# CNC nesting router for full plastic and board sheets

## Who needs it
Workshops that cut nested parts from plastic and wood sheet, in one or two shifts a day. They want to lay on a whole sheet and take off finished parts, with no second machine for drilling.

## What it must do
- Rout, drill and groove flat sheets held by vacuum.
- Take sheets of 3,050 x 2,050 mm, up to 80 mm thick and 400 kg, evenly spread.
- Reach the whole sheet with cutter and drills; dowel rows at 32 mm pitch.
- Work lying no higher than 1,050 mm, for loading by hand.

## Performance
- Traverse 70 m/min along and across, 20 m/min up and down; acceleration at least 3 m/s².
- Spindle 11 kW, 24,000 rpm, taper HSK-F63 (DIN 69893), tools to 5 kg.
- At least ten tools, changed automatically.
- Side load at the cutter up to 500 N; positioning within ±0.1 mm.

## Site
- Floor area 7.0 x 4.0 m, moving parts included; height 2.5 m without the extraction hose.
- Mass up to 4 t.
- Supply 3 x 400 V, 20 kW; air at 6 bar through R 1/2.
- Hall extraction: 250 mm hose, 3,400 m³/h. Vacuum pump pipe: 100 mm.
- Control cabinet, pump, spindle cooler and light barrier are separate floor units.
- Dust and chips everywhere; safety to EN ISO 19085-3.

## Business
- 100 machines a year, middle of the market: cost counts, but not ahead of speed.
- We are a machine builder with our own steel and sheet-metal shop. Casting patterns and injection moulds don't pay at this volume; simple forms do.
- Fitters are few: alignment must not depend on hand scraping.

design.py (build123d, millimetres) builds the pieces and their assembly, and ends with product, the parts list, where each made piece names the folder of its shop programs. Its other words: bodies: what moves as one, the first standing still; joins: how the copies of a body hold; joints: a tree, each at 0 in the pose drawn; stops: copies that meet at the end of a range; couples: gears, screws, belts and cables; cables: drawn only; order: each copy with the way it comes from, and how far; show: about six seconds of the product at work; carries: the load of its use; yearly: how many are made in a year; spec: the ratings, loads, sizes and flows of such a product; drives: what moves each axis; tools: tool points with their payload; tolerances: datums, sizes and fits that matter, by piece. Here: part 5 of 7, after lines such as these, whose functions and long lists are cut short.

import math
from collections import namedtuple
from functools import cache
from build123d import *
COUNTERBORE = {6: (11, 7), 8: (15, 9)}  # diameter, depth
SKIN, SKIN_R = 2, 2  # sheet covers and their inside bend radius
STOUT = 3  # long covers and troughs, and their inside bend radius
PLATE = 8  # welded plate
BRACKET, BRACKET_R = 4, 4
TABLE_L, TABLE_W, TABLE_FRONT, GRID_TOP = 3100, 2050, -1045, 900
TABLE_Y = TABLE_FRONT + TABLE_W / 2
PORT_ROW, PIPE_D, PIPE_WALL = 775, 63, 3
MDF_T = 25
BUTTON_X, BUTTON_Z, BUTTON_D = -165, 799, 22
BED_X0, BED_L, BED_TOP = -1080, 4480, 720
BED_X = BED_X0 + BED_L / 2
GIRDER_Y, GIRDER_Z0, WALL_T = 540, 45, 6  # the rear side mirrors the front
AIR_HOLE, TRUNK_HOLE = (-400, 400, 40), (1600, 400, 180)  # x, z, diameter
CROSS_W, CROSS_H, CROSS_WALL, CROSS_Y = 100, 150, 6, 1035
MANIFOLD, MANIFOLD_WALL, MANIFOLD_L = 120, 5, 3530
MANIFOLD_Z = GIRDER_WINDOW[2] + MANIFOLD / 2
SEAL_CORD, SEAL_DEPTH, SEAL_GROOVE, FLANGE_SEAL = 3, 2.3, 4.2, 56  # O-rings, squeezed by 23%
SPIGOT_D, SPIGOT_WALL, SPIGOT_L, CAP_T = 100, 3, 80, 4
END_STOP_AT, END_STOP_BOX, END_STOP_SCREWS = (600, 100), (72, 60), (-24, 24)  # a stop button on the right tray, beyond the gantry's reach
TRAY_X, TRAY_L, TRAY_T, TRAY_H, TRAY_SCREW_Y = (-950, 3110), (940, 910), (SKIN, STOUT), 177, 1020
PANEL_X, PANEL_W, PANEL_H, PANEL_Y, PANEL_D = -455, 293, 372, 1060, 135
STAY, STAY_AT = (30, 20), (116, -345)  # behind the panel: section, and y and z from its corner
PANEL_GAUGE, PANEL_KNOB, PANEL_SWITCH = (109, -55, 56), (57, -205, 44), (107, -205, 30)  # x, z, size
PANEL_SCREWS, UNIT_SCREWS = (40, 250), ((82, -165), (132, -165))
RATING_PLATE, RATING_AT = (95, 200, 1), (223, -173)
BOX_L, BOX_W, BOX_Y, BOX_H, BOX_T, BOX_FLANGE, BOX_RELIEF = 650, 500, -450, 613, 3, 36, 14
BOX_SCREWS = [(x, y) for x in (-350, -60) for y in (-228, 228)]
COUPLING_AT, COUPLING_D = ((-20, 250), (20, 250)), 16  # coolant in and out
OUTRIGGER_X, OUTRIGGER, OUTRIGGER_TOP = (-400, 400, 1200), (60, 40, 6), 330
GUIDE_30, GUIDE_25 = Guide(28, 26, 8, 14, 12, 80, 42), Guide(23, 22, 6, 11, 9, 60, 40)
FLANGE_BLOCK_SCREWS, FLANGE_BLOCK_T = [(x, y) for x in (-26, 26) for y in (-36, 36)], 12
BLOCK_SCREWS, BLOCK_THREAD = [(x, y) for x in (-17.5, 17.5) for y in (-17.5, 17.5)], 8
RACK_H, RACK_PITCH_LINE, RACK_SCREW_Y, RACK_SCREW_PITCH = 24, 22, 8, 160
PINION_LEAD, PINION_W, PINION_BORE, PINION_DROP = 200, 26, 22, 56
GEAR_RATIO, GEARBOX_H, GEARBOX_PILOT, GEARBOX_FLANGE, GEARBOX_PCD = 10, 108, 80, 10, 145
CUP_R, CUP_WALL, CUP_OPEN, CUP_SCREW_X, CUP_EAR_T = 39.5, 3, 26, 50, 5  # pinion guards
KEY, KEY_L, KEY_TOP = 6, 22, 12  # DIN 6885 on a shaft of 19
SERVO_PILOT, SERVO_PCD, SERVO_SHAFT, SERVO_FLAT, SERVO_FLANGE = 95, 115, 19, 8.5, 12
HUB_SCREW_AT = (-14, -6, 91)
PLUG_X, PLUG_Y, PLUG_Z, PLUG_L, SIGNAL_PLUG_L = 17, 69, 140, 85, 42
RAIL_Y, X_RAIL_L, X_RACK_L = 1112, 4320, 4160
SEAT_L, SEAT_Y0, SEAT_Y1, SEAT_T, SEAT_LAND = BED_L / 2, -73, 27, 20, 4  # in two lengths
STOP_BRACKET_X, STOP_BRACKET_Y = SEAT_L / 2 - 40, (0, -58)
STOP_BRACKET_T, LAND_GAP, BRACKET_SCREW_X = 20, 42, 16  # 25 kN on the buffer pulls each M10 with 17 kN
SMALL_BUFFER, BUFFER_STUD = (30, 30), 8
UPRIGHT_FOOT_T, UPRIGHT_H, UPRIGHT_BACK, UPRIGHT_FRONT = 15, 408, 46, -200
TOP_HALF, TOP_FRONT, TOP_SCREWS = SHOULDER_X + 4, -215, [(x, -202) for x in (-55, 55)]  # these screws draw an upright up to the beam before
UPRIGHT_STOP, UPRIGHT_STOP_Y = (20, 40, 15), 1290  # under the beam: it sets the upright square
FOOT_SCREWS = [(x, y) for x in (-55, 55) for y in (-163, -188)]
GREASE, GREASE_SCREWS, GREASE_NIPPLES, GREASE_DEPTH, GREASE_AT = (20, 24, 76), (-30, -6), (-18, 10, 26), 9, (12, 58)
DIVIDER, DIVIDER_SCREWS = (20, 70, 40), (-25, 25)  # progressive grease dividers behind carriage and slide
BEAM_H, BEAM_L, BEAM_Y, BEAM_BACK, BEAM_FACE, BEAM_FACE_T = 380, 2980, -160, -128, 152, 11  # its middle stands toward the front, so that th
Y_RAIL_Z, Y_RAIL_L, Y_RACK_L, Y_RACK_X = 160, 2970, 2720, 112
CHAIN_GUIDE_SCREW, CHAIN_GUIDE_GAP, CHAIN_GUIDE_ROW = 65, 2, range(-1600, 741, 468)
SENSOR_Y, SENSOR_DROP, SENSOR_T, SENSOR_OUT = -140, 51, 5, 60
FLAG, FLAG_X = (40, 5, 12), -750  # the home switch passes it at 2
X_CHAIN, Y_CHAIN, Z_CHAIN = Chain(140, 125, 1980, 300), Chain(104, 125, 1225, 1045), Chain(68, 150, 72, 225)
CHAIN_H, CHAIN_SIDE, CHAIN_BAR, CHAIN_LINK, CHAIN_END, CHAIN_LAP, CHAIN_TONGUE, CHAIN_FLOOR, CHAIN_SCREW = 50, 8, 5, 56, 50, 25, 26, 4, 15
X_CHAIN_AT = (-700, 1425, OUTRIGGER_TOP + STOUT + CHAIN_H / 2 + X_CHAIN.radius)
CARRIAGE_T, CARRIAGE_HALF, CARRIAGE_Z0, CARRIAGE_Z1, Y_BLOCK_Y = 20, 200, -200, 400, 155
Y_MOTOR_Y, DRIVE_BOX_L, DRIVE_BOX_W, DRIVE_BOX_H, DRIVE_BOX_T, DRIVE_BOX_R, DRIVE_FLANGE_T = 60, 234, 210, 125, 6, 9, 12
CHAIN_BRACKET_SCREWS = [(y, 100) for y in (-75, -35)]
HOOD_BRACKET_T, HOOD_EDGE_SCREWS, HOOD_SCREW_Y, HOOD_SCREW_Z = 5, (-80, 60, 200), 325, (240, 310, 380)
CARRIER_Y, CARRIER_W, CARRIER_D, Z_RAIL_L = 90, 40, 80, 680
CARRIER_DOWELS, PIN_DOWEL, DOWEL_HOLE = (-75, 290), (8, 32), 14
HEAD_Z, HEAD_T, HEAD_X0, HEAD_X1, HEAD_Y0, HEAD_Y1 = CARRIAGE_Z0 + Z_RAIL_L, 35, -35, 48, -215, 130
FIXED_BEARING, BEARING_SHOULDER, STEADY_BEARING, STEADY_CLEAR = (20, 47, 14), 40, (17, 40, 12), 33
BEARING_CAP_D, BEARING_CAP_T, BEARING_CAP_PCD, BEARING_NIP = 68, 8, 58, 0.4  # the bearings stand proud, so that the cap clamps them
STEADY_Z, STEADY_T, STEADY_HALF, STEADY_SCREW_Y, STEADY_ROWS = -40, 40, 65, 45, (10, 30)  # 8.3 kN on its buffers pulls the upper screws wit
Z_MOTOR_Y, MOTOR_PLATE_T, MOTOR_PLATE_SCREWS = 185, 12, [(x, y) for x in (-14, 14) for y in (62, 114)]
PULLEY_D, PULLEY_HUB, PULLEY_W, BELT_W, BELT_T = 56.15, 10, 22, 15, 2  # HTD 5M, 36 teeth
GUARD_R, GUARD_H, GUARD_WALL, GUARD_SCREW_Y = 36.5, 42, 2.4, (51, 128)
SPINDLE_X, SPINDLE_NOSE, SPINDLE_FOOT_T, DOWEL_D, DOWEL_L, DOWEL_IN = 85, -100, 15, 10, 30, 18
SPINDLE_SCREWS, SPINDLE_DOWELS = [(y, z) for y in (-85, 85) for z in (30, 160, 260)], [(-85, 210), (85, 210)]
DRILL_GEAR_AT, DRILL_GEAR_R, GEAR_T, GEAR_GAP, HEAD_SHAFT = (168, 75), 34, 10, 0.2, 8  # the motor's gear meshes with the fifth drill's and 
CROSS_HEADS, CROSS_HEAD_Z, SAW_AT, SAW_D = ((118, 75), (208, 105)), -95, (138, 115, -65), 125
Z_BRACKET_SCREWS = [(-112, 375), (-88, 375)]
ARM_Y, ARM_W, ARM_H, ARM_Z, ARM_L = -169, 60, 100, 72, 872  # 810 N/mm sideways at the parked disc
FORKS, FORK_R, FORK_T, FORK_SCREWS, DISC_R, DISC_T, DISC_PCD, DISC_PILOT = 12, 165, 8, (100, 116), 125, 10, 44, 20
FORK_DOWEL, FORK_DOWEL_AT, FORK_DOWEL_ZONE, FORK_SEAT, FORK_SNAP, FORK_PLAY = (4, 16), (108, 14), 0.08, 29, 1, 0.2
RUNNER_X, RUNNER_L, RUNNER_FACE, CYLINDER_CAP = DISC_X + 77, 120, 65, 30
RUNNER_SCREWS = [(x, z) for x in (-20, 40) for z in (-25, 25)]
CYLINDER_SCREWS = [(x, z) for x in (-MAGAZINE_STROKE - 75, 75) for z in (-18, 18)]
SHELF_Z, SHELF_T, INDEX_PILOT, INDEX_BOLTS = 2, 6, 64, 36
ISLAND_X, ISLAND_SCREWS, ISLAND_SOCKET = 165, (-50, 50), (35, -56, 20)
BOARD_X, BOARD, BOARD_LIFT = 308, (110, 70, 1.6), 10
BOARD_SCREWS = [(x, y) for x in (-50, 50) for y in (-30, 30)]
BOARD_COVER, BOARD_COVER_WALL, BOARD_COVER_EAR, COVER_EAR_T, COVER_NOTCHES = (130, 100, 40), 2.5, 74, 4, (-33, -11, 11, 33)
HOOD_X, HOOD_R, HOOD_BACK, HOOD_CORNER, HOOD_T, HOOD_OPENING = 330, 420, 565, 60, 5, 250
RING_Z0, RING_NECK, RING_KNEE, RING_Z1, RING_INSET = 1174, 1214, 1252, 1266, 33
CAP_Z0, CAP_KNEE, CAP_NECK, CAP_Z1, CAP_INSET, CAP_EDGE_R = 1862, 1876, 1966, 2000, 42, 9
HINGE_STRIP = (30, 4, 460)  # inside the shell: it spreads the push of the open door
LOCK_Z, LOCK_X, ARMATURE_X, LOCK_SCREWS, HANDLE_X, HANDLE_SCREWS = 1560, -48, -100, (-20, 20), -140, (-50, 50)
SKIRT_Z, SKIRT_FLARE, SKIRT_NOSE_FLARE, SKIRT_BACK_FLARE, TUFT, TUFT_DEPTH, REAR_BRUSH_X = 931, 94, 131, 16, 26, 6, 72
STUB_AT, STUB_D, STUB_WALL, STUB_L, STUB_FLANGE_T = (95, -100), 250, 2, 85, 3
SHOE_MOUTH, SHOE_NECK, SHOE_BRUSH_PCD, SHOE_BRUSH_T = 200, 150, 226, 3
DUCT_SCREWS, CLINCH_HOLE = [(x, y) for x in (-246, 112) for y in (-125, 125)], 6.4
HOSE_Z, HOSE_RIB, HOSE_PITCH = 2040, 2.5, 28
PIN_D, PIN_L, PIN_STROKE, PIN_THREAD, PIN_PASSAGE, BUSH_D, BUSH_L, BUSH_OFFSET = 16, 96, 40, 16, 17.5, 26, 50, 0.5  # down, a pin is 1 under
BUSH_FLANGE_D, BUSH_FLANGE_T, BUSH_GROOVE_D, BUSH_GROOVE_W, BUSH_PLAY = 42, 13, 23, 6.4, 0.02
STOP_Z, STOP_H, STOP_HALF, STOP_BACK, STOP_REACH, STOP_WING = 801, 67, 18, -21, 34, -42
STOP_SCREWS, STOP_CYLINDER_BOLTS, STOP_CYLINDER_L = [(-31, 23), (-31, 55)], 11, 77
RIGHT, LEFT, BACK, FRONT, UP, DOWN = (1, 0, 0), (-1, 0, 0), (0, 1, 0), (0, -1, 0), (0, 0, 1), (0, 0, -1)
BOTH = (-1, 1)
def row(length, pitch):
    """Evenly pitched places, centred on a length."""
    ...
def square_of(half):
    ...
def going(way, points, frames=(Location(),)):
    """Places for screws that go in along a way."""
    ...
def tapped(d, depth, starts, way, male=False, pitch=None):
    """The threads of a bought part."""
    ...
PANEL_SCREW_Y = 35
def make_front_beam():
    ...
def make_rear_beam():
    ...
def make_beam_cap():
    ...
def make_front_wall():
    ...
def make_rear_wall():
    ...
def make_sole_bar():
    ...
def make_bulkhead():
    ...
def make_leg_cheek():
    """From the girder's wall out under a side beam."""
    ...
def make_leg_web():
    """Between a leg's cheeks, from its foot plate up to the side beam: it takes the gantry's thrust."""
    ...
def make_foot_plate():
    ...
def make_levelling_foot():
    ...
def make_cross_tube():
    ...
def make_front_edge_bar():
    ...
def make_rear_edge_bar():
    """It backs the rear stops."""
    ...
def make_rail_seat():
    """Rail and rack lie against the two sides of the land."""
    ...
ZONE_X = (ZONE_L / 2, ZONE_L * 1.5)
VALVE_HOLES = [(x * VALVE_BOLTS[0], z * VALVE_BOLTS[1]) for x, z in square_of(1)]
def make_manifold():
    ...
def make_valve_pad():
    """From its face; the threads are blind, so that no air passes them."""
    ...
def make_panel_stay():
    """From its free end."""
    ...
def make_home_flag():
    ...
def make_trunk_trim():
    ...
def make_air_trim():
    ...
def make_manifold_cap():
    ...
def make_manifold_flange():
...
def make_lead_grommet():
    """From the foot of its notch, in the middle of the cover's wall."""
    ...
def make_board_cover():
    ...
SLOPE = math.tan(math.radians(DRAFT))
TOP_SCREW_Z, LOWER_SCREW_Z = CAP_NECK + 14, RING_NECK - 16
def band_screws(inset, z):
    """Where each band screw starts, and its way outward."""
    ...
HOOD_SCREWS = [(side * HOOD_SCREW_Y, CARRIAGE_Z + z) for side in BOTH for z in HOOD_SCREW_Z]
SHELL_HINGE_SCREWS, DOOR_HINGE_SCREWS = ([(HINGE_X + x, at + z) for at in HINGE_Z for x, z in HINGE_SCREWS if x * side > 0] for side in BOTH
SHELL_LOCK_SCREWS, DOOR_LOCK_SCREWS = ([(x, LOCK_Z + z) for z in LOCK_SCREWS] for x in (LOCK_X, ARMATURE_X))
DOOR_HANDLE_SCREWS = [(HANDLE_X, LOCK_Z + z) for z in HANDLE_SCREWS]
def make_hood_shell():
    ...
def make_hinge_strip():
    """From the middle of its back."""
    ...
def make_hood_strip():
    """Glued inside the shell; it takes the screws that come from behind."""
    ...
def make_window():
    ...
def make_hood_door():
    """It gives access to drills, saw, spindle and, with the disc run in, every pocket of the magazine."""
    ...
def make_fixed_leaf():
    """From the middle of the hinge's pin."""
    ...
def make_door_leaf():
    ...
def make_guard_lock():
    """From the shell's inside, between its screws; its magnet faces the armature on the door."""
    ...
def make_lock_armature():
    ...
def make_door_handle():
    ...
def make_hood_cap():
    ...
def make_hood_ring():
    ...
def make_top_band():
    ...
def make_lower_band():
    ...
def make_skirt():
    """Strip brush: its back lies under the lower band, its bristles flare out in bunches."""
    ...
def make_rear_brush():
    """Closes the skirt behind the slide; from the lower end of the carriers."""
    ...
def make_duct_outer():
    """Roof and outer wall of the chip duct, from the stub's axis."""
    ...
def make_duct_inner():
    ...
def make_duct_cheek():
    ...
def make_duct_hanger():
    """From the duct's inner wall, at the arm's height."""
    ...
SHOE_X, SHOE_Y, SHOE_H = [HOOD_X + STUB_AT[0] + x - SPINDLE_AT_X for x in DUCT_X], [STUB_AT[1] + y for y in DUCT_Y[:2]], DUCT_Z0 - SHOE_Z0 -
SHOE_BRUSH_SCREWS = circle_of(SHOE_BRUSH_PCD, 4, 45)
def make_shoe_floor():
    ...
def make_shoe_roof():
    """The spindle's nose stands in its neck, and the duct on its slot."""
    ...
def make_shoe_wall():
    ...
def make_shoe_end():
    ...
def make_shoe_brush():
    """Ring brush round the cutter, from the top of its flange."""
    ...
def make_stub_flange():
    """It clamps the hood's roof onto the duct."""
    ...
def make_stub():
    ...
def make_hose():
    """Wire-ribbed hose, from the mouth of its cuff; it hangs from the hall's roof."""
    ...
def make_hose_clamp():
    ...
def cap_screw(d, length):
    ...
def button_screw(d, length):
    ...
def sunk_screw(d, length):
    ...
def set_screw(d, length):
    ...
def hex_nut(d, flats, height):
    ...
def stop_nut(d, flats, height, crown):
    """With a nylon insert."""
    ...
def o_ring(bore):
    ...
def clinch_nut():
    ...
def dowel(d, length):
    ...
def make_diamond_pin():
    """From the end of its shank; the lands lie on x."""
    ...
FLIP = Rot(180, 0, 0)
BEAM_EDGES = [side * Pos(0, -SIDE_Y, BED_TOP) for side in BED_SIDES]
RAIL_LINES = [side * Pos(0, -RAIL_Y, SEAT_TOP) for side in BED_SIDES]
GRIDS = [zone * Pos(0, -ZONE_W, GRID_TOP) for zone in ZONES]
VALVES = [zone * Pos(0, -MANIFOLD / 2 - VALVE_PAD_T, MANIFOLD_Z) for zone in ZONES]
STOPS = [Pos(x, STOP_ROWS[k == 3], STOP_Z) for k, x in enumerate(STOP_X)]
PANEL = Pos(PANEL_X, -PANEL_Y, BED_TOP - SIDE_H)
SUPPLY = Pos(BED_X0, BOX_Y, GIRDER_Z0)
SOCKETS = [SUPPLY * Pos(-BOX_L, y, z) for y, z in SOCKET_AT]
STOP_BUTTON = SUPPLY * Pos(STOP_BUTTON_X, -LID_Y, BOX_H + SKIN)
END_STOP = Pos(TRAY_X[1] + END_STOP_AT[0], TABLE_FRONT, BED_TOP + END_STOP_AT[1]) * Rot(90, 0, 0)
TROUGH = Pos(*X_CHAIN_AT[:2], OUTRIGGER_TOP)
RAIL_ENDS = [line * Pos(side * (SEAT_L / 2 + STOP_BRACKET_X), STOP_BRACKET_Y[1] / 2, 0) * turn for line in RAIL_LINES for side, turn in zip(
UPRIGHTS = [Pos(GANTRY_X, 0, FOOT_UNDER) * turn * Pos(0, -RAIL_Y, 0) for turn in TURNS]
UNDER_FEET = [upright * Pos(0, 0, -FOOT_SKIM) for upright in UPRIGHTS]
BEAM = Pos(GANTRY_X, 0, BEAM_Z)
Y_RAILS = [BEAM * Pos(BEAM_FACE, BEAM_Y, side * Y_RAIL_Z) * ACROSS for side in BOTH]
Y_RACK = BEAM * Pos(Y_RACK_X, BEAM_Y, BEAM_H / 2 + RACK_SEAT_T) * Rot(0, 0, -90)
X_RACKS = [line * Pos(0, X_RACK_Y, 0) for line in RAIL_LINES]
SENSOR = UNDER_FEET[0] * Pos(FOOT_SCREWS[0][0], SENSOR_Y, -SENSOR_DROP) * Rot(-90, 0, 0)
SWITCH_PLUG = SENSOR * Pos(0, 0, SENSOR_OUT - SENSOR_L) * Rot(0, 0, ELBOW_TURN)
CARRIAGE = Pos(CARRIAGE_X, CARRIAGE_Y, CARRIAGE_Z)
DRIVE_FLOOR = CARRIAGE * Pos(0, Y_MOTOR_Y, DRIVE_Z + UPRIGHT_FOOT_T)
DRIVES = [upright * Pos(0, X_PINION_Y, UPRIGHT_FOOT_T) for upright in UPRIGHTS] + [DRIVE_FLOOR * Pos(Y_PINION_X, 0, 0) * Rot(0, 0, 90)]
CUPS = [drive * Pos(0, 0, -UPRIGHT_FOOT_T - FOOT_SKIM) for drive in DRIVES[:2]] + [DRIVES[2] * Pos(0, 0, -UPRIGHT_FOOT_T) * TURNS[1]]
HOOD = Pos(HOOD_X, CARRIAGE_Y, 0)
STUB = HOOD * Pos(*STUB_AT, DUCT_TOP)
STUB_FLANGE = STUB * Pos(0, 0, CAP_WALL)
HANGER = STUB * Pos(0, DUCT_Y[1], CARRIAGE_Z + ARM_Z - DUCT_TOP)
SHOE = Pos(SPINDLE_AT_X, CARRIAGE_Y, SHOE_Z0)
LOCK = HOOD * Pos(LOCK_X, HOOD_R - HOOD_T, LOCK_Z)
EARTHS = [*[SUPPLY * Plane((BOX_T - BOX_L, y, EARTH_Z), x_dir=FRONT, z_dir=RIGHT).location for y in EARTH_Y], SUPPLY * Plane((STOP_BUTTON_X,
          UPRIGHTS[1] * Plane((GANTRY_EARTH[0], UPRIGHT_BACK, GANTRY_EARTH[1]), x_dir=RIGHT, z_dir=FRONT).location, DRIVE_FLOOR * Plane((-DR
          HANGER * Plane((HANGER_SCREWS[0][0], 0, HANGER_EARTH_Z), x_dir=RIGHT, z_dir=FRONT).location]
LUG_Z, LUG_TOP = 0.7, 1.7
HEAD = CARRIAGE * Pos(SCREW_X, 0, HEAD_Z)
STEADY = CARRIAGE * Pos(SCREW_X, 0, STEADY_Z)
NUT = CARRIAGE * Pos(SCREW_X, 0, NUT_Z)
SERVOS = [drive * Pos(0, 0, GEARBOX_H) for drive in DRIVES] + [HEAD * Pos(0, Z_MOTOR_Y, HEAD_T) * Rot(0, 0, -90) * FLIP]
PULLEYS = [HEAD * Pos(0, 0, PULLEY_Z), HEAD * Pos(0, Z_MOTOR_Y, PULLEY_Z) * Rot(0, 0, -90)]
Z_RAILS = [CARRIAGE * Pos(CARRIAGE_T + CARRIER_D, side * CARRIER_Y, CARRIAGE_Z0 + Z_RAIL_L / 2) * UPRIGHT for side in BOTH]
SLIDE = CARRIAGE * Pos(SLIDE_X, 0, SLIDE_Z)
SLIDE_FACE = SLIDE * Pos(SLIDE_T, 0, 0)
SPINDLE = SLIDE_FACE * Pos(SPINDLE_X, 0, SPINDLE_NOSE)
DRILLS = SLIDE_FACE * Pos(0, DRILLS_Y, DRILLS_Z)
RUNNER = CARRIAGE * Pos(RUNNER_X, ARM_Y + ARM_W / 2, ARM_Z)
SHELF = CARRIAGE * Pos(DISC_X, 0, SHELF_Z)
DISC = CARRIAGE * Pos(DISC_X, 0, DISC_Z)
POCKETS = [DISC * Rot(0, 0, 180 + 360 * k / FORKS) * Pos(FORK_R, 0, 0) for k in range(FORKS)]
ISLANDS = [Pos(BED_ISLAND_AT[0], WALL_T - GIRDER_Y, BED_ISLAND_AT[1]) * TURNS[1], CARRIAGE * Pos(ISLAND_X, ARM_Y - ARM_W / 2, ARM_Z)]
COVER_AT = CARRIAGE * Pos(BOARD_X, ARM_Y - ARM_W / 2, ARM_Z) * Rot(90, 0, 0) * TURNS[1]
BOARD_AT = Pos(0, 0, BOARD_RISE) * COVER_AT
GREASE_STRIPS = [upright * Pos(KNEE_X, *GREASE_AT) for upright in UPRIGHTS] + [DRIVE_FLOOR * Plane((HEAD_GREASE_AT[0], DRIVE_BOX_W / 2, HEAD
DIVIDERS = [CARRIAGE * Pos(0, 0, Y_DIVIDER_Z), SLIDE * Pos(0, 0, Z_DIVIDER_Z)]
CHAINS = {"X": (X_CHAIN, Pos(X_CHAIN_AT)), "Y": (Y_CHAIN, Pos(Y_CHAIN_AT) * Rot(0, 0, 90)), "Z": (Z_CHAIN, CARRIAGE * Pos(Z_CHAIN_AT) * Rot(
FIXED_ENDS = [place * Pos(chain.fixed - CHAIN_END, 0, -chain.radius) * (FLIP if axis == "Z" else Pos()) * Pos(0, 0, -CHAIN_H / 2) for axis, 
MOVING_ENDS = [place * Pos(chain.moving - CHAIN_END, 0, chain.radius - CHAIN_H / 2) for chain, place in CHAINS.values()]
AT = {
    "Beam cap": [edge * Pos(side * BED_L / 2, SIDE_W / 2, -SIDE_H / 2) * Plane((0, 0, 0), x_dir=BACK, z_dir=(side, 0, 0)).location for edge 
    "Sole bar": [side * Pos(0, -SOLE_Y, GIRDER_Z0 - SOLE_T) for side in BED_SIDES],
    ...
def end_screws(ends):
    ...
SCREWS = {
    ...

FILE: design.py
    "Panel screw": ("ISO7380", 6, 12, going(UP, [(x, PANEL_SCREW_Y, -STOUT) for x in PANEL_SCREWS], [PANEL]) + going(LEFT, [(PANEL_W, *STAY_AT)], [PANEL])),
    "Air unit screw": ("ISO7380", 5, 10, going(BACK, [(x, 0, z) for x, z in UNIT_SCREWS], [PANEL])),
    "Lid screw": ("ISO7380", 5, 10, going(DOWN, [(x, y, BOX_H + SKIN) for x, y in BOX_SCREWS], [SUPPLY])),
    "Socket screw": ("ISO4762", 4, 16, going(RIGHT, [(-4, y, z) for y, z in SOCKET_HOLES], SOCKETS)),
    "Earth screw": ("ISO4762", 6, 12, [earth * Pos(0, 0, -t) * FLIP for earth, t in zip(EARTHS, [BOX_T] * 4 + [SKIN])] + [earth * Pos(0, 0, LUG_TOP) for earth in EARTHS[5:]]),
    "Trough screw": ("ISO7380", 6, 10, going(DOWN, [(x, X_CHAIN_AT[1] + side * TROUGH_SCREW_Y, OUTRIGGER_TOP + STOUT) for x in OUTRIGGER_X for side in BOTH])),
    "Valve screw": ("ISO4762", 6, 16, going(BACK, [(x, -10, z) for x, z in VALVE_HOLES], VALVES)),
    "Grid screw": ("ISO4762", 6, 20, going(DOWN, [(x, y, -GRID_SEAT_DEPTH) for x, y in GRID_SCREWS], GRIDS)),
    "Stop screw": ("ISO4762", 6, 65, going(RIGHT, [(STOP_BACK, y, z) for y, z in STOP_SCREWS], STOPS)),
    "Cylinder screw": ("ISO4762", 4, 70, going(UP, [(x, y, 12 - STOP_CYLINDER_L) for x, y in square_of(STOP_CYLINDER_BOLTS)], STOPS)),
    "Bush screw": ("ISO4026", 6, 10, going(RIGHT, [(BUSH_OFFSET - BUSH_GROOVE_D / 2 - 10, 0, BUSH_SET_Z)], STOPS)),
    "Bracket screw": ("ISO4762", 10, 35, going(DOWN, [(BRACKET_SCREW_X, side * STOP_BRACKET_Y[1] / 2, STOP_BRACKET_T) for side in BOTH], RAIL_ENDS)),
    "X rail screw": ("ISO4762", 8, 25, going(DOWN, [(x, 0, GUIDE_30.h - GUIDE_30.bore_depth) for x in row(X_RAIL_L, GUIDE_30.pitch)], RAIL_LINES)),

    "X rack screw": ("ISO4762", 6, 25, going(DOWN, [(x, -RACK_SCREW_Y, RACK_H - COUNTERBORE[6][1]) for x in X_RACK_SCREWS], X_RACKS)),
    "Fixed end screw": ("ISO10642", 6, 16, end_screws(FIXED_ENDS)),
    "Moving end screw": ("ISO10642", 6, 16, end_screws(MOVING_ENDS)),
    "X block screw": ("ISO4762", 8, 25, going(UP, [(x, y, -FLANGE_BLOCK_T) for x, y in FOOT_BLOCK_SCREWS], UPRIGHTS)),
    "Upright screw": ("ISO4762", 10, 16, going(UP, [(x, y, UPRIGHT_H) for x, y in TOP_SCREWS], UPRIGHTS)),
    "Upright stop screw": ("ISO4762", 8, 25, going(UP, [(0, 0, -UPRIGHT_STOP[2])], AT["Upright stop"])),
    "Gearbox screw": ("ISO4762", 6, 25, going(DOWN, [(x, y, GEARBOX_FLANGE) for x, y in GEARBOX_SCREWS], DRIVES)),
    "Servo screw": ("ISO4762", 8, 25, going(DOWN, [(x, y, SERVO_FLANGE) for x, y in SERVO_SCREWS], SERVOS)),
    "Hub screw": ("ISO4762", 5, 16, going(BACK, [HUB_SCREW_AT], DRIVES)),
    "Pinion screw": ("ISO10642", 8, 20, going(UP, [(0, 0, -PINION_DROP)], DRIVES)),
    "Pinion guard screw": ("ISO4762", 5, 16, going(UP, [(x, y, -CUP_EAR_T) for x, y in CUP_SCREWS], CUPS)),
    "Grease screw": ("ISO4762", 5, 30, going(LEFT, [(GREASE[0], 0, z) for z in GREASE_SCREWS], GREASE_STRIPS)),
    "Divider screw": ("ISO4762", 5, 30, going(RIGHT, [(-DIVIDER[0], y, 0) for y in DIVIDER_SCREWS], DIVIDERS)),
    "Chain arm screw": ("ISO4762", 6, 16, going(UP, [(x, y, -BRACKET) for x, y in FOOT_SCREWS], UNDER_FEET[1:])),
    "Sensor screw": ("ISO4762", 6, 16, going(UP, [(x, y, -SENSOR_T) for x, y in FOOT_SCREWS[:2]], UNDER_FEET[:1])),
    "Y rail screw": ("ISO4762", 6, 25, going(DOWN, [(x, 0, GUIDE_25.h - GUIDE_25.bore_depth) for x in Y_RAIL_SCREWS], Y_RAILS)),
    "Y rack screw": ("ISO4762", 6, 25, going(DOWN, [(x, -RACK_SCREW_Y, RACK_H - COUNTERBORE[6][1]) for x in Y_RACK_SCREWS], [Y_RACK])),
    "Chain tray screw": ("ISO7380", 6, 12, going(DOWN, [(x, y, BEAM_H / 2 + STOUT + SKIN * (y in CHAIN_GUIDE_ROW)) for x, y in Y_TRAY_SCREWS], [BEAM])),
    "Y block screw": ("ISO4762", 6, 20, going(LEFT, [(CARRIAGE_T - COUNTERBORE[6][1], y, z) for y, z in Y_BLOCK_SCREWS], [CARRIAGE])),
    "Carriage screw": ("ISO4762", 8, 30, going(RIGHT, [(COUNTERBORE[8][1], y, z) for y, z in CARRIER_BOLTS + STEADY_BOLTS + ARM_BOLTS], [CARRIAGE])),
    "Striker screw": ("ISO4762", 8, 35, going(LEFT, [(CARRIAGE_T, y, z) for y, z in STRIKER_BOLTS], [CARRIAGE])),
    "Drive screw": ("ISO4762", 8, 30, going(LEFT, [(CARRIAGE_T, y, z) for y, z in DRIVE_BOLTS], [CARRIAGE])),
    "Y bracket screw": ("ISO4762", 6, 12, going(RIGHT, [(-DRIVE_BOX_L - BRACKET, y, z) for y, z in CHAIN_BRACKET_SCREWS], [DRIVE_FLOOR])),
    "Z rail screw": ("ISO4762", 6, 25, going(DOWN, [(x, 0, GUIDE_25.h - GUIDE_25.bore_depth) for x in row(Z_RAIL_L, GUIDE_25.pitch)], Z_RAILS)),
    "Head screw": ("ISO4762", 8, 40, going(DOWN, [(x, y, HEAD_T - COUNTERBORE[8][1]) for x, y in HEAD_BOLTS], [HEAD])),
    "Cap screw": ("ISO4762", 4, 16, going(DOWN, [(x, y, BEARING_TOP + BEARING_CAP_T) for x, y in CAP_SCREWS], [HEAD])),
    "Motor plate screw": ("ISO4762", 8, 25, going(DOWN, [(x, y, HEAD_T + MOTOR_PLATE_T) for x, y in MOTOR_PLATE_SCREWS], [HEAD])),
    "Guard screw": ("ISO4762", 4, 50, going(DOWN, [(0, y, HEAD_T + MOTOR_PLATE_T + GUARD_H) for y in GUARD_SCREW_Y], [HEAD])),
    "Pulley screw": ("ISO4026", 6, 6, going(LEFT, [(KEY_TOP + 6, 0, PULLEY_HUB / 2)], PULLEYS)),
    "Hood bracket screw": ("ISO4762", 6, 16, [place for side in BOTH for place in going((0, -side, 0), [(CARRIAGE_T / 2, side * (CARRIAGE_HALF + HOOD_BRACKET_T), z) for z in HOOD_EDGE_SCREWS], [CARRIAGE])]),
    "Rear brush screw": ("ISO4762", 6, 12, going(UP, [(REAR_BRUSH_X, side * CARRIER_Y, CARRIAGE_Z0 - 3) for side in BOTH], [CARRIAGE])),
    "Runner cylinder screw": ("ISO4762", 6, 65, going(BACK, [(x, COUNTERBORE[6][1] - ARM_W, z) for x, z in CYLINDER_SCREWS], [RUNNER])),
    "Island screw": ("ISO4762", 5, 30, going(BACK, [(x, -22, 0) for x in ISLAND_SCREWS], ISLANDS)),
    "Board screw": ("ISO4762", 3, 6, going(DOWN, [(x, y, BOARD_LIFT + BOARD[2]) for x, y in BOARD_SCREWS], [BOARD_AT])),
    "Cover screw": ("ISO4762", 4, 12, going(DOWN, [(side * BOARD_COVER_EAR, 0, COVER_EAR_T) for side in BOTH], [COVER_AT])),
    "Hood screw": ("ISO4762", 6, 20, going(RIGHT, [(-HOOD_BACK - HOOD_BRACKET_T, y, z) for y, z in HOOD_SCREWS], [HOOD])),
    "Top band screw": ("ISO7380", 4, 8, [HOOD * Plane(start, z_dir=-Vector(way)).location for start, way in band_screws(CAP_INSET + (TOP_SCREW_Z - CAP_NECK + 4) * SLOPE, TOP_SCREW_Z)]),
    "Lower band screw": ("ISO7380", 4, 16, [HOOD * Plane(start, z_dir=-Vector(way)).location for start, way in band_screws(RING_INSET + (RING_NECK - LOWER_SCREW_Z + 4) * SLOPE, LOWER_SCREW_Z)]),
    "Duct screw": ("ISO7380", 5, 16, going(DOWN, [(x, y, STUB_FLANGE_T) for x, y in DUCT_SCREWS], [STUB_FLANGE])),
    "Hanger screw": ("ISO4762", 8, 20, going(BACK, [(x, 0, z) for x, z in HANGER_SCREWS], [HANGER])),
    "Shoe brush screw": ("ISO7380", 5, 10, going(UP, [(x, y, -SHOE_BRUSH_T) for x, y in SHOE_BRUSH_SCREWS], [SHOE])),
    "Hinge screw": ("ISO7380", 5, 16, going(BACK, [(x, HOOD_R - HOOD_T - HINGE_STRIP[1], z) for x, z in SHELL_HINGE_SCREWS], [HOOD])),
    "Lock screw": ("ISO7380", 5, 12, going(FRONT, [(x, HOOD_R, z) for x, z in SHELL_LOCK_SCREWS], [HOOD])),
    "Door screw": ("ISO7380", 5, 12, going(BACK, [(x, HOOD_R, z) for x, z in DOOR_HINGE_SCREWS + DOOR_HANDLE_SCREWS], [HOOD]) + going(FRONT, [(x, HOOD_R + HOOD_T, z) for x, z in DOOR_LOCK_SCREWS], [HOOD])),
    "Nut screw": ("ISO4762", 6, 20, going(UP, [(x, y, -10) for x, y in NUT_SCREWS], [NUT])),
    "Z block screw": ("ISO4762", 6, 25, going(LEFT, [(-COUNTERBORE[6][1], y, z) for y, z in Z_BLOCK_SCREWS], [SLIDE_FACE])),
    "Nut housing screw": ("ISO4762", 8, 30, going(LEFT, [(-COUNTERBORE[8][1], y, z) for y, z in NUT_BOLTS], [SLIDE_FACE])),
    "Unit screw": ("ISO4762", 8, 35, going(LEFT, [(SPINDLE_FOOT_T, y, z) for y, z in SPINDLE_SCREWS + DRILLS_BOLTS], [SLIDE_FACE])),
    "Z bracket screw": ("ISO4762", 6, 16, going(LEFT, [(BRACKET, y, z) for y, z in Z_BRACKET_SCREWS], [SLIDE_FACE])),
    "Shelf screw": ("ISO4762", 6, 16, going(FRONT, [(x, RUNNER_FACE + SHELF_T, z) for x, z in RUNNER_SCREWS], [RUNNER]) + going(DOWN, [(x, y, SHELF_T + 10) for x, y in square_of(INDEX_BOLTS)], [SHELF])),
    "Disc screw": ("ISO4762", 6, 20, going(UP, [(x, y, 0) for x, y in DISC_SCREWS], [DISC])),
    "Fork screw": ("ISO7380", 5, 16, going(UP, [(r - FORK_R, 0, -FORK_T) for r in FORK_SCREWS], POCKETS)),
}
AT |= {name: kind[3] for name, kind in SCREWS.items()}
AT["X chain nut"] = [TROUGH * Pos(x, y, 0) * FLIP for x, y in chain_screws(X_CHAIN, X_CHAIN.fixed)]
AT["Moving end nut"] = [screw * Pos(0, 0, -CHAIN_FLOOR - BRACKET) * FLIP for screw in AT["Moving end screw"]]


def placed(name, piece):
    return [place * piece for place in AT[name]]


def screws(name):
    standard, d, length, _ = SCREWS[name]
    return placed(name, {"ISO4762": cap_screw, "ISO7380": button_screw, "ISO10642": sunk_screw, "ISO4026": set_screw}[standard](d, length))


if __name__ == "__main__":
    assembly = Compound(children=[
        Pos(BED_X, WALL_T / 2 - GIRDER_Y, GIRDER_Z0) * make_front_wall(),  # Front wall-1
        Pos(BED_X, GIRDER_Y - WALL_T / 2, GIRDER_Z0) * make_rear_wall(),  # Rear wall-1
        *placed("Sole bar", make_sole_bar()),  # Sole bar
        *placed("Bulkhead", make_bulkhead()),  # Bulkhead
        *placed("Leg cheek", make_leg_cheek()),  # Leg cheek
        *placed("Foot plate", make_foot_plate()),  # Foot plate
        *placed("Leg web", make_leg_web()),  # Leg web
        BEAM_EDGES[0] * make_front_beam(),  # Front beam-1
        BEAM_EDGES[1] * make_rear_beam(),  # Rear beam-1
        *placed("Beam cap", make_beam_cap()),  # Beam cap
        *placed("Rail seat", make_rail_seat()),  # Rail seat
        *placed("Cross tube", make_cross_tube()),  # Cross tube
        Pos(TABLE_L / 2, -CROSS_Y - PLATE, BED_TOP) * make_front_edge_bar(),  # Front edge bar-1
        Pos(TABLE_L / 2, CROSS_Y, BED_TOP) * make_rear_edge_bar(),  # Rear edge bar-1
        Pos(BED_X0, TABLE_Y, MANIFOLD_Z) * make_manifold(),  # Manifold-1
        Pos(BED_X0 + MANIFOLD_L, TABLE_Y, MANIFOLD_Z) * Rot(0, 90, 0) * make_manifold_cap(),  # Manifold cap-1
        Pos(BED_X0, TABLE_Y, MANIFOLD_Z) * Rot(0, -90, 0) * make_manifold_flange(),  # Manifold flange-1
        Pos(BED_X0 - CAP_T, TABLE_Y, MANIFOLD_Z) * Rot(0, -90, 0) * make_pump_spigot(),  # Pump spigot-1
        *placed("Valve pad", make_valve_pad()),  # Valve pad
        PANEL * Pos(PANEL_W - STOUT, *STAY_AT) * make_panel_stay(),  # Panel stay-1
        Pos(FLAG_X, SEAT_Y0 - RAIL_Y, BED_TOP) * make_home_flag(),  # Home flag-1
        Pos(TRUNK_HOLE[0], GIRDER_Y, TRUNK_HOLE[1]) * Rot(90, 0, 0) * make_trunk_trim(),  # Trunk trim-1
        Pos(AIR_HOLE[0], WALL_T - GIRDER_Y, AIR_HOLE[1]) * Rot(90, 0, 0) * make_air_trim(),  # Air trim-1
        *placed("Transport lug", make_transport_lug()),  # Transport lug
        *placed("Outrigger", make_outrigger()),  # Outrigger
        SUPPLY * make_supply_box(),  # Supply box-1
        SUPPLY * make_supply_back(),  # Supply back-1
        SUPPLY * make_supply_floor(),  # Supply floor-1
        *placed("Levelling foot", make_levelling_foot()),  # Levelling foot
        *placed("Foot nut", hex_nut(24, 36, 21.5)),  # Foot nut
        *placed("Pedestal cover", make_pedestal_cover()),  # Pedestal cover
        *placed("Long apron", make_long_apron()),  # Long apron
        *placed("Short apron", make_short_apron()),  # Short apron
        Pos(TRAY_X[0], 0, BED_TOP) * make_left_tray(),  # Left tray-1
        Pos(TRAY_X[1], 0, BED_TOP) * make_right_tray(),  # Right tray-1
        Pos(ZONE_X[0], TABLE_FRONT, BUTTON_Z) * make_left_fascia(),  # Left fascia-1
        Pos(ZONE_X[1], TABLE_FRONT, BUTTON_Z) * make_right_fascia(),  # Right fascia-1
        *placed("Field plate", make_field_plate()),  # Field plate
        *placed("Field button", make_field_button()),  # Field button
        STOP_BUTTON * make_stop_button(),  # Stop button-1
        END_STOP * make_end_stop_box(),  # End stop box-1
        END_STOP * Pos(0, 0, END_STOP_BOX[1]) * make_end_stop_button(),  # End stop button-1
        *placed("Cord switch", make_cord_switch()),  # Cord switch
        *placed("Cord eye", make_cord_eye()),  # Cord eye
        *placed("Button nut", hex_nut(BUTTON_D, 27, 6)),  # Button nut
        PANEL * make_air_panel(),  # Air panel-1
        PANEL * Pos(RATING_AT[0], 0, RATING_AT[1]) * make_rating_plate(),  # Rating plate-1
        PANEL * make_air_unit(),  # Air unit-1
        PANEL * Pos(PANEL_GAUGE[0], 0, PANEL_GAUGE[1]) * Rot(90, 0, 0) * make_air_gauge(),  # Air gauge-1
        PANEL * Pos(PANEL_GAUGE[0], 3, PANEL_GAUGE[1]) * Rot(90, 0, 0) * make_gauge_dial(),  # Gauge dial-1
        PANEL * Pos(PANEL_KNOB[0], 0, PANEL_KNOB[1]) * Rot(90, 0, 0) * make_air_knob(),  # Air knob-1
        SUPPLY * Pos(0, 0, BOX_H) * make_supply_lid(),  # Supply lid-1
        *placed("Supply socket", make_supply_socket()),  # Supply socket
        *placed("Socket nut", stop_nut(4, 7, 3.2, 5)),  # Socket nut
        *placed("Lid nut", clinch_nut()),  # Lid nut
        *placed("Coolant coupling", make_coolant_coupling()),  # Coolant coupling
        *placed("Coupling nut", hex_nut(COUPLING_D, 24, 8)),  # Coupling nut
        *placed("Earth washer", pipe(11, 2.3, LUG_Z)),  # Earth washer
        *placed("Earth lug", make_earth_lug()),  # Earth lug
        *placed("Earth nut", hex_nut(6, 10, 5.2)),  # Earth nut
        TROUGH * make_chain_trough(),  # Chain trough-1
        *placed("Zone valve", make_zone_valve()),  # Zone valve
        *placed("Vacuum switch", make_vacuum_switch()),  # Vacuum switch
        *placed("Flange seal", o_ring(FLANGE_SEAL)),  # Flange seal
        *placed("Socket seal", o_ring(PIPE_D)),  # Socket seal
        *placed("Drop pipe", make_drop_pipe()),  # Drop pipe
        *placed("Grid plate", make_grid_plate()),  # Grid plate
        *placed("Sealing cord", make_sealing_cord()),  # Sealing cord
        *placed("Spoilboard", make_spoilboard()),  # Spoilboard
        Pos(0, TABLE_FRONT, GRID_TOP + MDF_T) * make_work_sheet(),  # Work sheet-1
        *placed("Stop block", make_stop_block()),  # Stop block
        *placed("Eccentric bush", make_eccentric_bush()),  # Eccentric bush
        *placed("Stop pin", make_stop_pin()),  # Stop pin
        *placed("Stop cylinder", make_stop_cylinder()),  # Stop cylinder
        *placed("Stop piston", make_stop_piston()),  # Stop piston
        *placed("X rail", make_x_rail()),  # X rail
        *placed("X rail tape", make_x_tape()),  # X rail tape
        *placed("X rack", make_x_rack()),  # X rack
        *placed("Buffer bracket", make_buffer_bracket()),  # Buffer bracket
        *placed("X buffer", make_large_buffer()),  # X buffer
        CHAINS["X"][1] * chain_links(X_CHAIN),  # X chain-1
        *placed("X chain end", chain_end(X_CHAIN)),  # X chain end
        *placed("X chain nut", stop_nut(6, 10, 5.2, 7)),  # X chain nut
        *placed("Moving end nut", stop_nut(6, 10, 5.2, 7)),  # Moving end nut
        *placed("X block", make_flange_block()),  # X block
        *placed("Upright foot", make_upright_foot()),  # Upright foot
        *placed("Upright back", make_upright_back()),  # Upright back
        *placed("Upright top", make_upright_top()),  # Upright top
        *placed("Upright stop", make_upright_stop()),  # Upright stop
        *placed("Right rib", make_right_rib()),  # Right rib
        *placed("Left rib", make_left_rib()),  # Left rib
        *placed("Inner rib", make_inner_rib()),  # Inner rib
        *placed("Upper brace", make_upper_brace()),  # Upper brace
        *placed("Lower brace", make_lower_brace()),  # Lower brace
        BEAM * make_beam_shell(),  # Beam shell-1
        *placed("Beam face", make_beam_face()),  # Beam face
        *placed("Rack seat", make_rack_seat()),  # Rack seat
        *placed("Slot trim", make_slot_trim()),  # Slot trim
        BEAM * Pos(0, 0, BEAM_H / 2 - PLATE) * make_tray_trim(),  # Tray trim-1
        *placed("Beam bulkhead", make_beam_bulkhead()),  # Beam bulkhead
        *placed("End cover", make_end_cover()),  # End cover
        BEAM * Pos(0, 0, BEAM_H / 2) * make_chain_tray(),  # Chain tray-1
        BEAM * Pos(Y_CHAIN_X, 0, BEAM_H / 2 + STOUT) * make_chain_guide(),  # Chain guide-1
        UNDER_FEET[1] * make_chain_arm(),  # Chain arm-1
        UNDER_FEET[0] * Pos(FOOT_SCREWS[0][0], 0, 0) * make_sensor_bracket(),  # Sensor bracket-1
        SENSOR * Pos(0, 0, SENSOR_OUT) * make_home_switch(),  # Home switch-1
        SWITCH_PLUG * make_switch_plug(),  # Switch plug-1
        *placed("Switch nut", hex_nut(12, 18, 6)),  # Switch nut
        *placed("Grease strip", make_grease_strip()),  # Grease strip
        *placed("Grease nipple", make_grease_nipple()),  # Grease nipple
        *placed("Grease fitting", make_grease_fitting()),  # Grease fitting
        *placed("Grease divider", make_grease_divider()),  # Grease divider
        *placed("Gearbox", make_gearbox()),  # Gearbox
        *placed("Gearbox shaft", make_gearbox_shaft()),  # Gearbox shaft
        *placed("Gearbox hub", make_gearbox_hub()),  # Gearbox hub
        *placed("X pinion", make_pinion()),  # X pinion
        DRIVES[2] * Pos(0, 0, -PINION_DROP) * make_pinion(),  # Y pinion-1
        *placed("Pinion washer", make_pinion_washer()),  # Pinion washer
        *placed("X pinion guard", make_x_pinion_guard()),  # X pinion guard
        CUPS[2] * make_y_pinion_guard(),  # Y pinion guard-1
        *placed("Servo", make_servo()),  # Servo
        *placed("Servo rotor", make_servo_rotor()),  # Servo rotor
        *placed("Motor plug", make_motor_plug()),  # Motor plug
        *placed("Signal plug", make_signal_plug()),  # Signal plug
        *placed("Y rail", make_y_rail()),  # Y rail
        *placed("Y rail tape", make_y_tape()),  # Y rail tape
        Y_RACK * make_y_rack(),  # Y rack-1
        CHAINS["Y"][1] * chain_links(Y_CHAIN),  # Y chain-1
        *placed("Y chain end", chain_end(Y_CHAIN)),  # Y chain end
        BEAM * Pos(*Y_CHAIN_FIXED_SCREWS[1], BEAM_H / 2) * FLIP * stop_nut(6, 10, 5.2, 7),  # Y chain nut-1
        *placed("Y block", make_ball_block()),  # Y block
        CARRIAGE * make_carriage_plate(),  # Carriage plate-1
        *placed("Carriage dowel", dowel(*PIN_DOWEL)),  # Carriage dowel
        CARRIAGE * make_striker_bar(),  # Striker bar-1
        *placed("Y buffer", make_small_buffer()),  # Y buffer
        DRIVE_FLOOR * Pos(0, 0, -UPRIGHT_FOOT_T) * make_drive_base(),  # Drive base-1
        DRIVE_FLOOR * make_drive_flange(),  # Drive flange-1
        DRIVE_FLOOR * make_drive_box(),  # Drive box-1
        DRIVE_FLOOR * Pos(-DRIVE_BOX_L, 0, 0) * make_y_chain_bracket(),  # Y chain bracket-1
        *placed("Rail carrier", make_rail_carrier()),  # Rail carrier
        *placed("Z rail", make_z_rail()),  # Z rail
        *placed("Z rail tape", make_z_tape()),  # Z rail tape
        STEADY * make_steady_plate(),  # Steady plate-1
        STEADY * Pos(0, 0, STEADY_T - STEADY_BEARING[2]) * make_steady_inner(),  # Steady bearing inner-1
        STEADY * Pos(0, 0, STEADY_T - STEADY_BEARING[2]) * make_steady_outer(),  # Steady bearing outer-1
        HEAD * make_head_plate(),  # Head plate-1
        *placed("Fixed bearing inner", make_fixed_inner()),  # Fixed bearing inner

        *placed("Fixed bearing outer", make_fixed_outer()),  # Fixed bearing outer
        HEAD * Pos(0, 0, BEARING_TOP) * make_bearing_cap(),  # Bearing cap-1
        HEAD * make_ball_screw(),  # Ball screw-1
        *placed("Lock nut", make_lock_nut()),  # Lock nut
        *placed("Z buffer", make_small_buffer()),  # Z buffer
        HEAD * Pos(0, 0, HEAD_T) * make_motor_plate(),  # Motor plate-1
        SERVOS[3] * make_brake_servo(),  # Brake servo-1
        SERVOS[3] * make_brake_servo_rotor(),  # Brake servo rotor-1
        *placed("Pulley", make_pulley()),  # Pulley
        *placed("Pulley key", make_pulley_key()),  # Pulley key
        HEAD * Pos(0, 0, PULLEY_Z + PULLEY_HUB + PULLEY_W / 2) * make_belt(),  # Belt-1
        HEAD * Pos(0, 0, HEAD_T + MOTOR_PLATE_T) * make_belt_guard(),  # Belt guard-1
        CHAINS["Z"][1] * chain_links(Z_CHAIN),  # Z chain-1
        *placed("Z chain end", chain_end(Z_CHAIN)),  # Z chain end
        CARRIAGE * Pos(REAR_BRUSH_X, 0, CARRIAGE_Z0) * make_rear_brush(),  # Rear brush-1
        NUT * make_ball_nut(),  # Ball nut-1
        NUT * make_nut_housing(),  # Nut housing-1
        *placed("Z block", make_ball_block()),  # Z block
        SLIDE * make_slide_plate(),  # Slide plate-1
        SLIDE_FACE * make_z_chain_bracket(),  # Z chain bracket-1
        *placed("Spindle dowel", dowel(DOWEL_D, DOWEL_L)),  # Spindle dowel
        *placed("Diamond pin", make_diamond_pin()),  # Diamond pin
        SPINDLE * make_spindle(),  # Spindle-1
        SPINDLE * make_spindle_shaft(),  # Spindle shaft-1
        *placed("Tool holder", make_tool_holder()),  # Tool holder
        *placed("Cutter", make_cutter()),  # Cutter
        DRILLS * make_drill_block(),  # Drill block-1
        DRILLS * make_drill_quills(),  # Drill quills-1
        *placed("Drill spindle", make_drill_spindle()),  # Drill spindle
        *placed("Drill sleeve", make_drill_sleeve()),  # Drill sleeve
        DRILLS * Pos(*DRILL_GEAR_AT) * make_drill_gear(),  # Drill gear-1
        *placed("Cross shaft", make_cross_shaft()),  # Cross shaft
        DRILLS * Pos(*SAW_AT[:2]) * make_saw_shaft(),  # Saw shaft-1
        *placed("Cross head", make_cross_head()),  # Cross head
        *placed("Cross spindle", make_cross_spindle()),  # Cross spindle
        DRILLS * Pos(*SAW_AT[:2]) * make_saw_head(),  # Saw head-1
        DRILLS * SAW_PLACE * make_saw_arbor(),  # Saw arbor-1
        DRILLS * SAW_PLACE * Pos(0, 0, 22) * make_saw_blade(),  # Saw blade-1
        DRILLS * SAW_PLACE * Pos(0, 0, 26) * hex_nut(20, 30, 6),  # Saw nut-1
        *placed("Long bit", make_long_bit()),  # Long bit
        *placed("Short bit", make_short_bit()),  # Short bit
        CARRIAGE * Pos(CARRIAGE_T, ARM_Y, ARM_Z) * make_magazine_arm(),  # Magazine arm-1
        RUNNER * make_magazine_cylinder(),  # Magazine cylinder-1
        RUNNER * make_magazine_runner(),  # Magazine runner-1
        SHELF * make_magazine_shelf(),  # Magazine shelf-1
        SHELF * Pos(0, 0, SHELF_T) * make_index_motor(),  # Index motor-1
        SHELF * Pos(0, 0, SHELF_T) * make_index_flange(),  # Index flange-1
        DISC * make_magazine_disc(),  # Magazine disc-1
        *placed("Tool fork", make_tool_fork()),  # Tool fork
        *placed("Fork dowel", dowel(*FORK_DOWEL)),  # Fork dowel
        *placed("Valve island", make_valve_island()),  # Valve island
        *placed("Board spacer", make_board_spacer()),  # Board spacer
        BOARD_AT * Pos(0, 0, BOARD_LIFT) * make_head_board(),  # Head board-1
        COVER_AT * make_board_cover(),  # Board cover-1
        *placed("Lead grommet", make_lead_grommet()),  # Lead grommet
        CARRIAGE * Pos(0, -CARRIAGE_HALF, 0) * make_front_hood_bracket(),  # Front hood bracket-1
        CARRIAGE * Pos(0, CARRIAGE_HALF, 0) * make_rear_hood_bracket(),  # Rear hood bracket-1
        HOOD * make_hood_shell(),  # Hood shell-1
        *placed("Hood strip", make_hood_strip()),  # Hood strip
        HOOD * Pos(SHELL_HINGE_SCREWS[0][0], HOOD_R - HOOD_T, LOCK_Z) * make_hinge_strip(),  # Hinge strip-1
        HOOD * make_hood_cap(),  # Hood cap-1
        HOOD * make_hood_ring(),  # Hood ring-1
        HOOD * make_window(),  # Window-1
        HOOD * make_hood_door(),  # Hood door-1
        *placed("Fixed leaf", make_fixed_leaf()),  # Fixed leaf
        *placed("Door leaf", make_door_leaf()),  # Door leaf
        LOCK * make_guard_lock(),  # Guard lock-1
        HOOD * Pos(ARMATURE_X, HOOD_R, LOCK_Z) * make_lock_armature(),  # Lock armature-1
        HOOD * Pos(HANDLE_X, HOOD_R + HOOD_T, LOCK_Z) * make_door_handle(),  # Door handle-1
        HOOD * make_top_band(),  # Top band-1
        HOOD * make_lower_band(),  # Lower band-1
        HOOD * make_skirt(),  # Skirt-1
        STUB * make_duct_outer(),  # Duct outer-1
        STUB * make_duct_inner(),  # Duct inner-1
        *placed("Duct cheek", make_duct_cheek()),  # Duct cheek
        *placed("Duct nut", clinch_nut()),  # Duct nut
        HANGER * make_duct_hanger(),  # Duct hanger-1
        SHOE * make_shoe_floor(),  # Shoe floor-1
        SHOE * Pos(0, 0, SKIN) * make_shoe_wall(),  # Shoe wall-1
        SHOE * Pos(SHOE_X[1], 0, SKIN) * make_shoe_end(),  # Shoe end-1
        SHOE * Pos(0, 0, SKIN + SHOE_H) * make_shoe_roof(),  # Shoe roof-1
        *placed("Shoe nut", clinch_nut()),  # Shoe nut
        SHOE * make_shoe_brush(),  # Shoe brush-1
        STUB_FLANGE * make_stub_flange(),  # Stub flange-1
        STUB_FLANGE * Pos(0, 0, STUB_FLANGE_T) * make_stub(),  # Stub-1
        HOOD * Pos(*STUB_AT, HOSE_Z) * make_hose(),  # Hose-1
        HOOD * Pos(*STUB_AT, HOSE_Z + 8) * make_hose_clamp(),  # Hose clamp-1
        *screws("Pedestal screw"),  # Pedestal screw
        *screws("Apron screw"),  # Apron screw
        *screws("Cord switch screw"),  # Cord switch screw
        *screws("End stop screw"),  # End stop screw
        *screws("Tray screw"),  # Tray screw
        *screws("Fascia screw"),  # Fascia screw
        *screws("Panel screw"),  # Panel screw
        *screws("Air unit screw"),  # Air unit screw
        *screws("Lid screw"),  # Lid screw
        *screws("Socket screw"),  # Socket screw
        *screws("Earth screw"),  # Earth screw
        *screws("Trough screw"),  # Trough screw
        *screws("Valve screw"),  # Valve screw
        *screws("Grid screw"),  # Grid screw
        *screws("Stop screw"),  # Stop screw
        *screws("Cylinder screw"),  # Cylinder screw
        *screws("Bush screw"),  # Bush screw
        *screws("Bracket screw"),  # Bracket screw
        *screws("X rail screw"),  # X rail screw
        *screws("X rack screw"),  # X rack screw
        *screws("Fixed end screw"),  # Fixed end screw
        *screws("Moving end screw"),  # Moving end screw
        *screws("X block screw"),  # X block screw
        *screws("Upright screw"),  # Upright screw
        *screws("Upright stop screw"),  # Upright stop screw
        *screws("Gearbox screw"),  # Gearbox screw
        *screws("Servo screw"),  # Servo screw
        *screws("Hub screw"),  # Hub screw
        *screws("Pinion screw"),  # Pinion screw
        *screws("Pinion guard screw"),  # Pinion guard screw
        *screws("Grease screw"),  # Grease screw
        *screws("Divider screw"),  # Divider screw
        *screws("Chain arm screw"),  # Chain arm screw
        *screws("Sensor screw"),  # Sensor screw
        *screws("Y rail screw"),  # Y rail screw
        *screws("Y rack screw"),  # Y rack screw
        *screws("Chain tray screw"),  # Chain tray screw
        *screws("Y block screw"),  # Y block screw
        *screws("Carriage screw"),  # Carriage screw
        *screws("Striker screw"),  # Striker screw
        *screws("Drive screw"),  # Drive screw
        *screws("Y bracket screw"),  # Y bracket screw
        *screws("Z rail screw"),  # Z rail screw
        *screws("Head screw"),  # Head screw
        *screws("Cap screw"),  # Cap screw
        *screws("Motor plate screw"),  # Motor plate screw
        *screws("Guard screw"),  # Guard screw
        *screws("Pulley screw"),  # Pulley screw
        *screws("Hood bracket screw"),  # Hood bracket screw
        *screws("Rear brush screw"),  # Rear brush screw
        *screws("Runner cylinder screw"),  # Runner cylinder screw
        *screws("Island screw"),  # Island screw
        *screws("Board screw"),  # Board screw
        *screws("Cover screw"),  # Cover screw
        *screws("Hood screw"),  # Hood screw
        *screws("Top band screw"),  # Top band screw
        *screws("Lower band screw"),  # Lower band screw
        *screws("Duct screw"),  # Duct screw
        *screws("Hanger screw"),  # Hanger screw
        *screws("Shoe brush screw"),  # Shoe brush screw
        *screws("Hinge screw"),  # Hinge screw
        *screws("Lock screw"),  # Lock screw
        *screws("Door screw"),  # Door screw
        *screws("Nut screw"),  # Nut screw
        *screws("Z block screw"),  # Z block screw
        *screws("Nut housing screw"),  # Nut housing screw
        *screws("Unit screw"),  # Unit screw
        *screws("Z bracket screw"),  # Z bracket screw
        *screws("Shelf screw"),  # Shelf screw
        *screws("Disc screw"),  # Disc screw
        *screws("Fork screw"),  # Fork screw
    ])


# ---------------------------------------------------------------- product


def all_of(*names):
    """Every copy of these pieces; a name with a number is that copy alone."""
    return [copy for name in names for copy in ([name] if name[-1].isdigit() else [f"{name}-{k + 1}" for k in range(len(AT.get(name, [0])))])]


def share(name, k, parts):
    """The k-th of so many equal shares of a piece's copies."""
    copies = all_of(name)
    return copies[k * len(copies) // parts:(k + 1) * len(copies) // parts]


def spot(place, x=0, y=0, z=0):
    return [round(v, 3) for v in (place * Pos(x, y, z)).position]


def made(material, finish, *names):
    return {name: {"folder": name.lower().replace(" ", "_"), "material": material, "finish": finish} for name in names}


def bought(what, finish, grams, material="steel", **more):
    return {"bought": what, "finish": finish, "material": material, "grams": grams, **more}


WHITE, GREY, ORANGE = "#d9dbde paint", "#c4c7cc paint", "#e8500f paint"
X_RACK_SET, Y_RACK_SET = (f"helical rack set, module 2, rack {length} and pinion of 30 teeth" for length in (X_RACK_L, Y_RACK_L))
GEARBOX_NAME = "planetary gearbox 10:1, 120 Nm, shaft 22 u6, slotted flange"
SERVO_NAME, BRAKE_SERVO_NAME = "servo motor 400 V 2 kW 6.4 Nm, up to 4500 rpm, with absolute safety encoder", "servo motor 400 V 1.5 kW 4.8 Nm with absolute safety encoder and 24 V brake"
SPINDLE_NAME = "liquid-cooled spindle motor 400 V 11 kW 24000 rpm, HSK-F63, with thermistor, seal air and taper blow-off"
DRILLS_NAME = "drill block: gearbox with motor 400 V 1.7 kW, air cylinders and their 24 V bus valves; 10 vertical, 4 horizontal, saw"
SCREW_NAME, INDEX_NAME = "ball screw 25 x 10 with flanged nut, wipers, grease port and machined ends", "geared servo motor 48 V 100 W 50:1 with driver, encoder and 24 V brake"
STOP_NAME, RODLESS_NAME = f"compact air cylinder 20 x {PIN_STROKE}, double-acting, with position switch", "guided rodless air cylinder 25 x 300 with position switches"
AIR_NAME, GAUGE_NAME = "air service unit R1/2 with shut-off valve and pressure switch 24 V", "pressure gauge 63, 10 bar"
VALVE_NAME, TRIM_NAME = "air-piloted vacuum valve DN50, spring return, with NBR O-rings in flange and socket", "EPDM edge trim"
END_STOP_NAME, HINGE_NAME = "emergency stop button in a box, two channels, 24 V", "door hinge 50 with a stop at 90 degrees"
LOCK_NAME = "magnetic guard lock 24 V 0.3 A, 500 N, with coded safety switch, two channels, and a catch magnet"
SERVO_THREADS = tapped(23, 12, [(side * PLUG_X, -50, PLUG_Z) for side in BOTH], FRONT, True, 1)
BUTTON_THREAD = tapped(BUTTON_D, 24, [(0, 0, 0)], DOWN, True, 1)
STUD = tapped(8, BUFFER_STUD, [(0, 0, 0)], DOWN, True)
BIT_THREAD = tapped(10, 12, [(0, 0, 0)], UP, True)
BLOCK_25 = bought("ball block size 25 with wipers", "steel", 510, threads=tapped(6, BLOCK_THREAD, [(x, y, GUIDE_25.block_h) for x, y in BLOCK_SCREWS], DOWN))
SMALL_BUFFER_PIECE = bought("rubber buffer 30 x 30 with M8 stud", "black rubber", 35, "rubber", threads=STUD)

pieces = {
    **made("mild steel S235", WHITE, "Front wall", "Rear wall", "Sole bar", "Bulkhead", "Leg cheek", "Foot plate", "Front beam", "Rear beam", "Beam cap", "Rail seat", "Cross tube",
           "Front edge bar", "Rear edge bar", "Manifold", "Manifold cap", "Manifold flange", "Pump spigot", "Transport lug", "Outrigger", "Supply box", "Supply back", "Supply floor", "Buffer bracket",
           "Upright foot", "Upright back", "Upright top", "Right rib", "Left rib", "Inner rib", "Upper brace", "Lower brace", "Beam shell", "Beam face", "Beam bulkhead", "End cover",
           "Drive base", "Drive flange", "Drive box", "Valve pad", "Panel stay", "Home flag", "Leg web", "Rack seat"),
    **made("steel DC01", WHITE, "Pedestal cover", "Long apron", "Short apron", "Left tray", "Right tray", "Air panel", "Supply lid", "Chain trough", "Chain tray", "Chain guide"),
    **made("steel DC01", GREY, "Left fascia", "Right fascia"),
    **made("mild steel S235", "zinc steel", "Chain arm", "Sensor bracket", "Y chain bracket", "Z chain bracket", "Front hood bracket", "Rear hood bracket", "Magazine shelf", "Upright stop"),
    **made("steel C45", "blackened steel", "Rail carrier", "Striker bar", "Bearing cap", "Pinion washer"),
    **made("alloy steel 42CrMo4", "steel", "Eccentric bush"),
    **made("aluminium 6061-T6", "aluminium", "Stop block", "Carriage plate", "Steady plate", "Head plate", "Motor plate", "Nut housing", "Slide plate", "Magazine arm", "Magazine disc", "Stub", "Hood strip", "Hinge strip"),
    **made("aluminium 7075-T6", "aluminium", "Stop pin"),
    **made("aluminium 5052-H32", "aluminium", "Duct outer", "Duct inner", "Duct cheek", "Duct hanger", "Shoe floor", "Shoe wall", "Shoe end", "Shoe roof", "Stub flange", "Rating plate"),
    **made("aluminium 5052-H32", "#6f7785 paint", "Field plate"),
    **made("aluminium 6063-T6", ORANGE, "Top band", "Lower band"),
    **made("brass C360", "chrome", "Grease strip"),
    **made("phenolic laminate", "#1c1c1e plastic", "Grid plate"),
    **made("MDF", "MDF", "Spoilboard"),
    **made("PVC", "grey plastic", "Drop pipe"),
    **made("acetal (POM)", "black plastic", "Tool fork"),
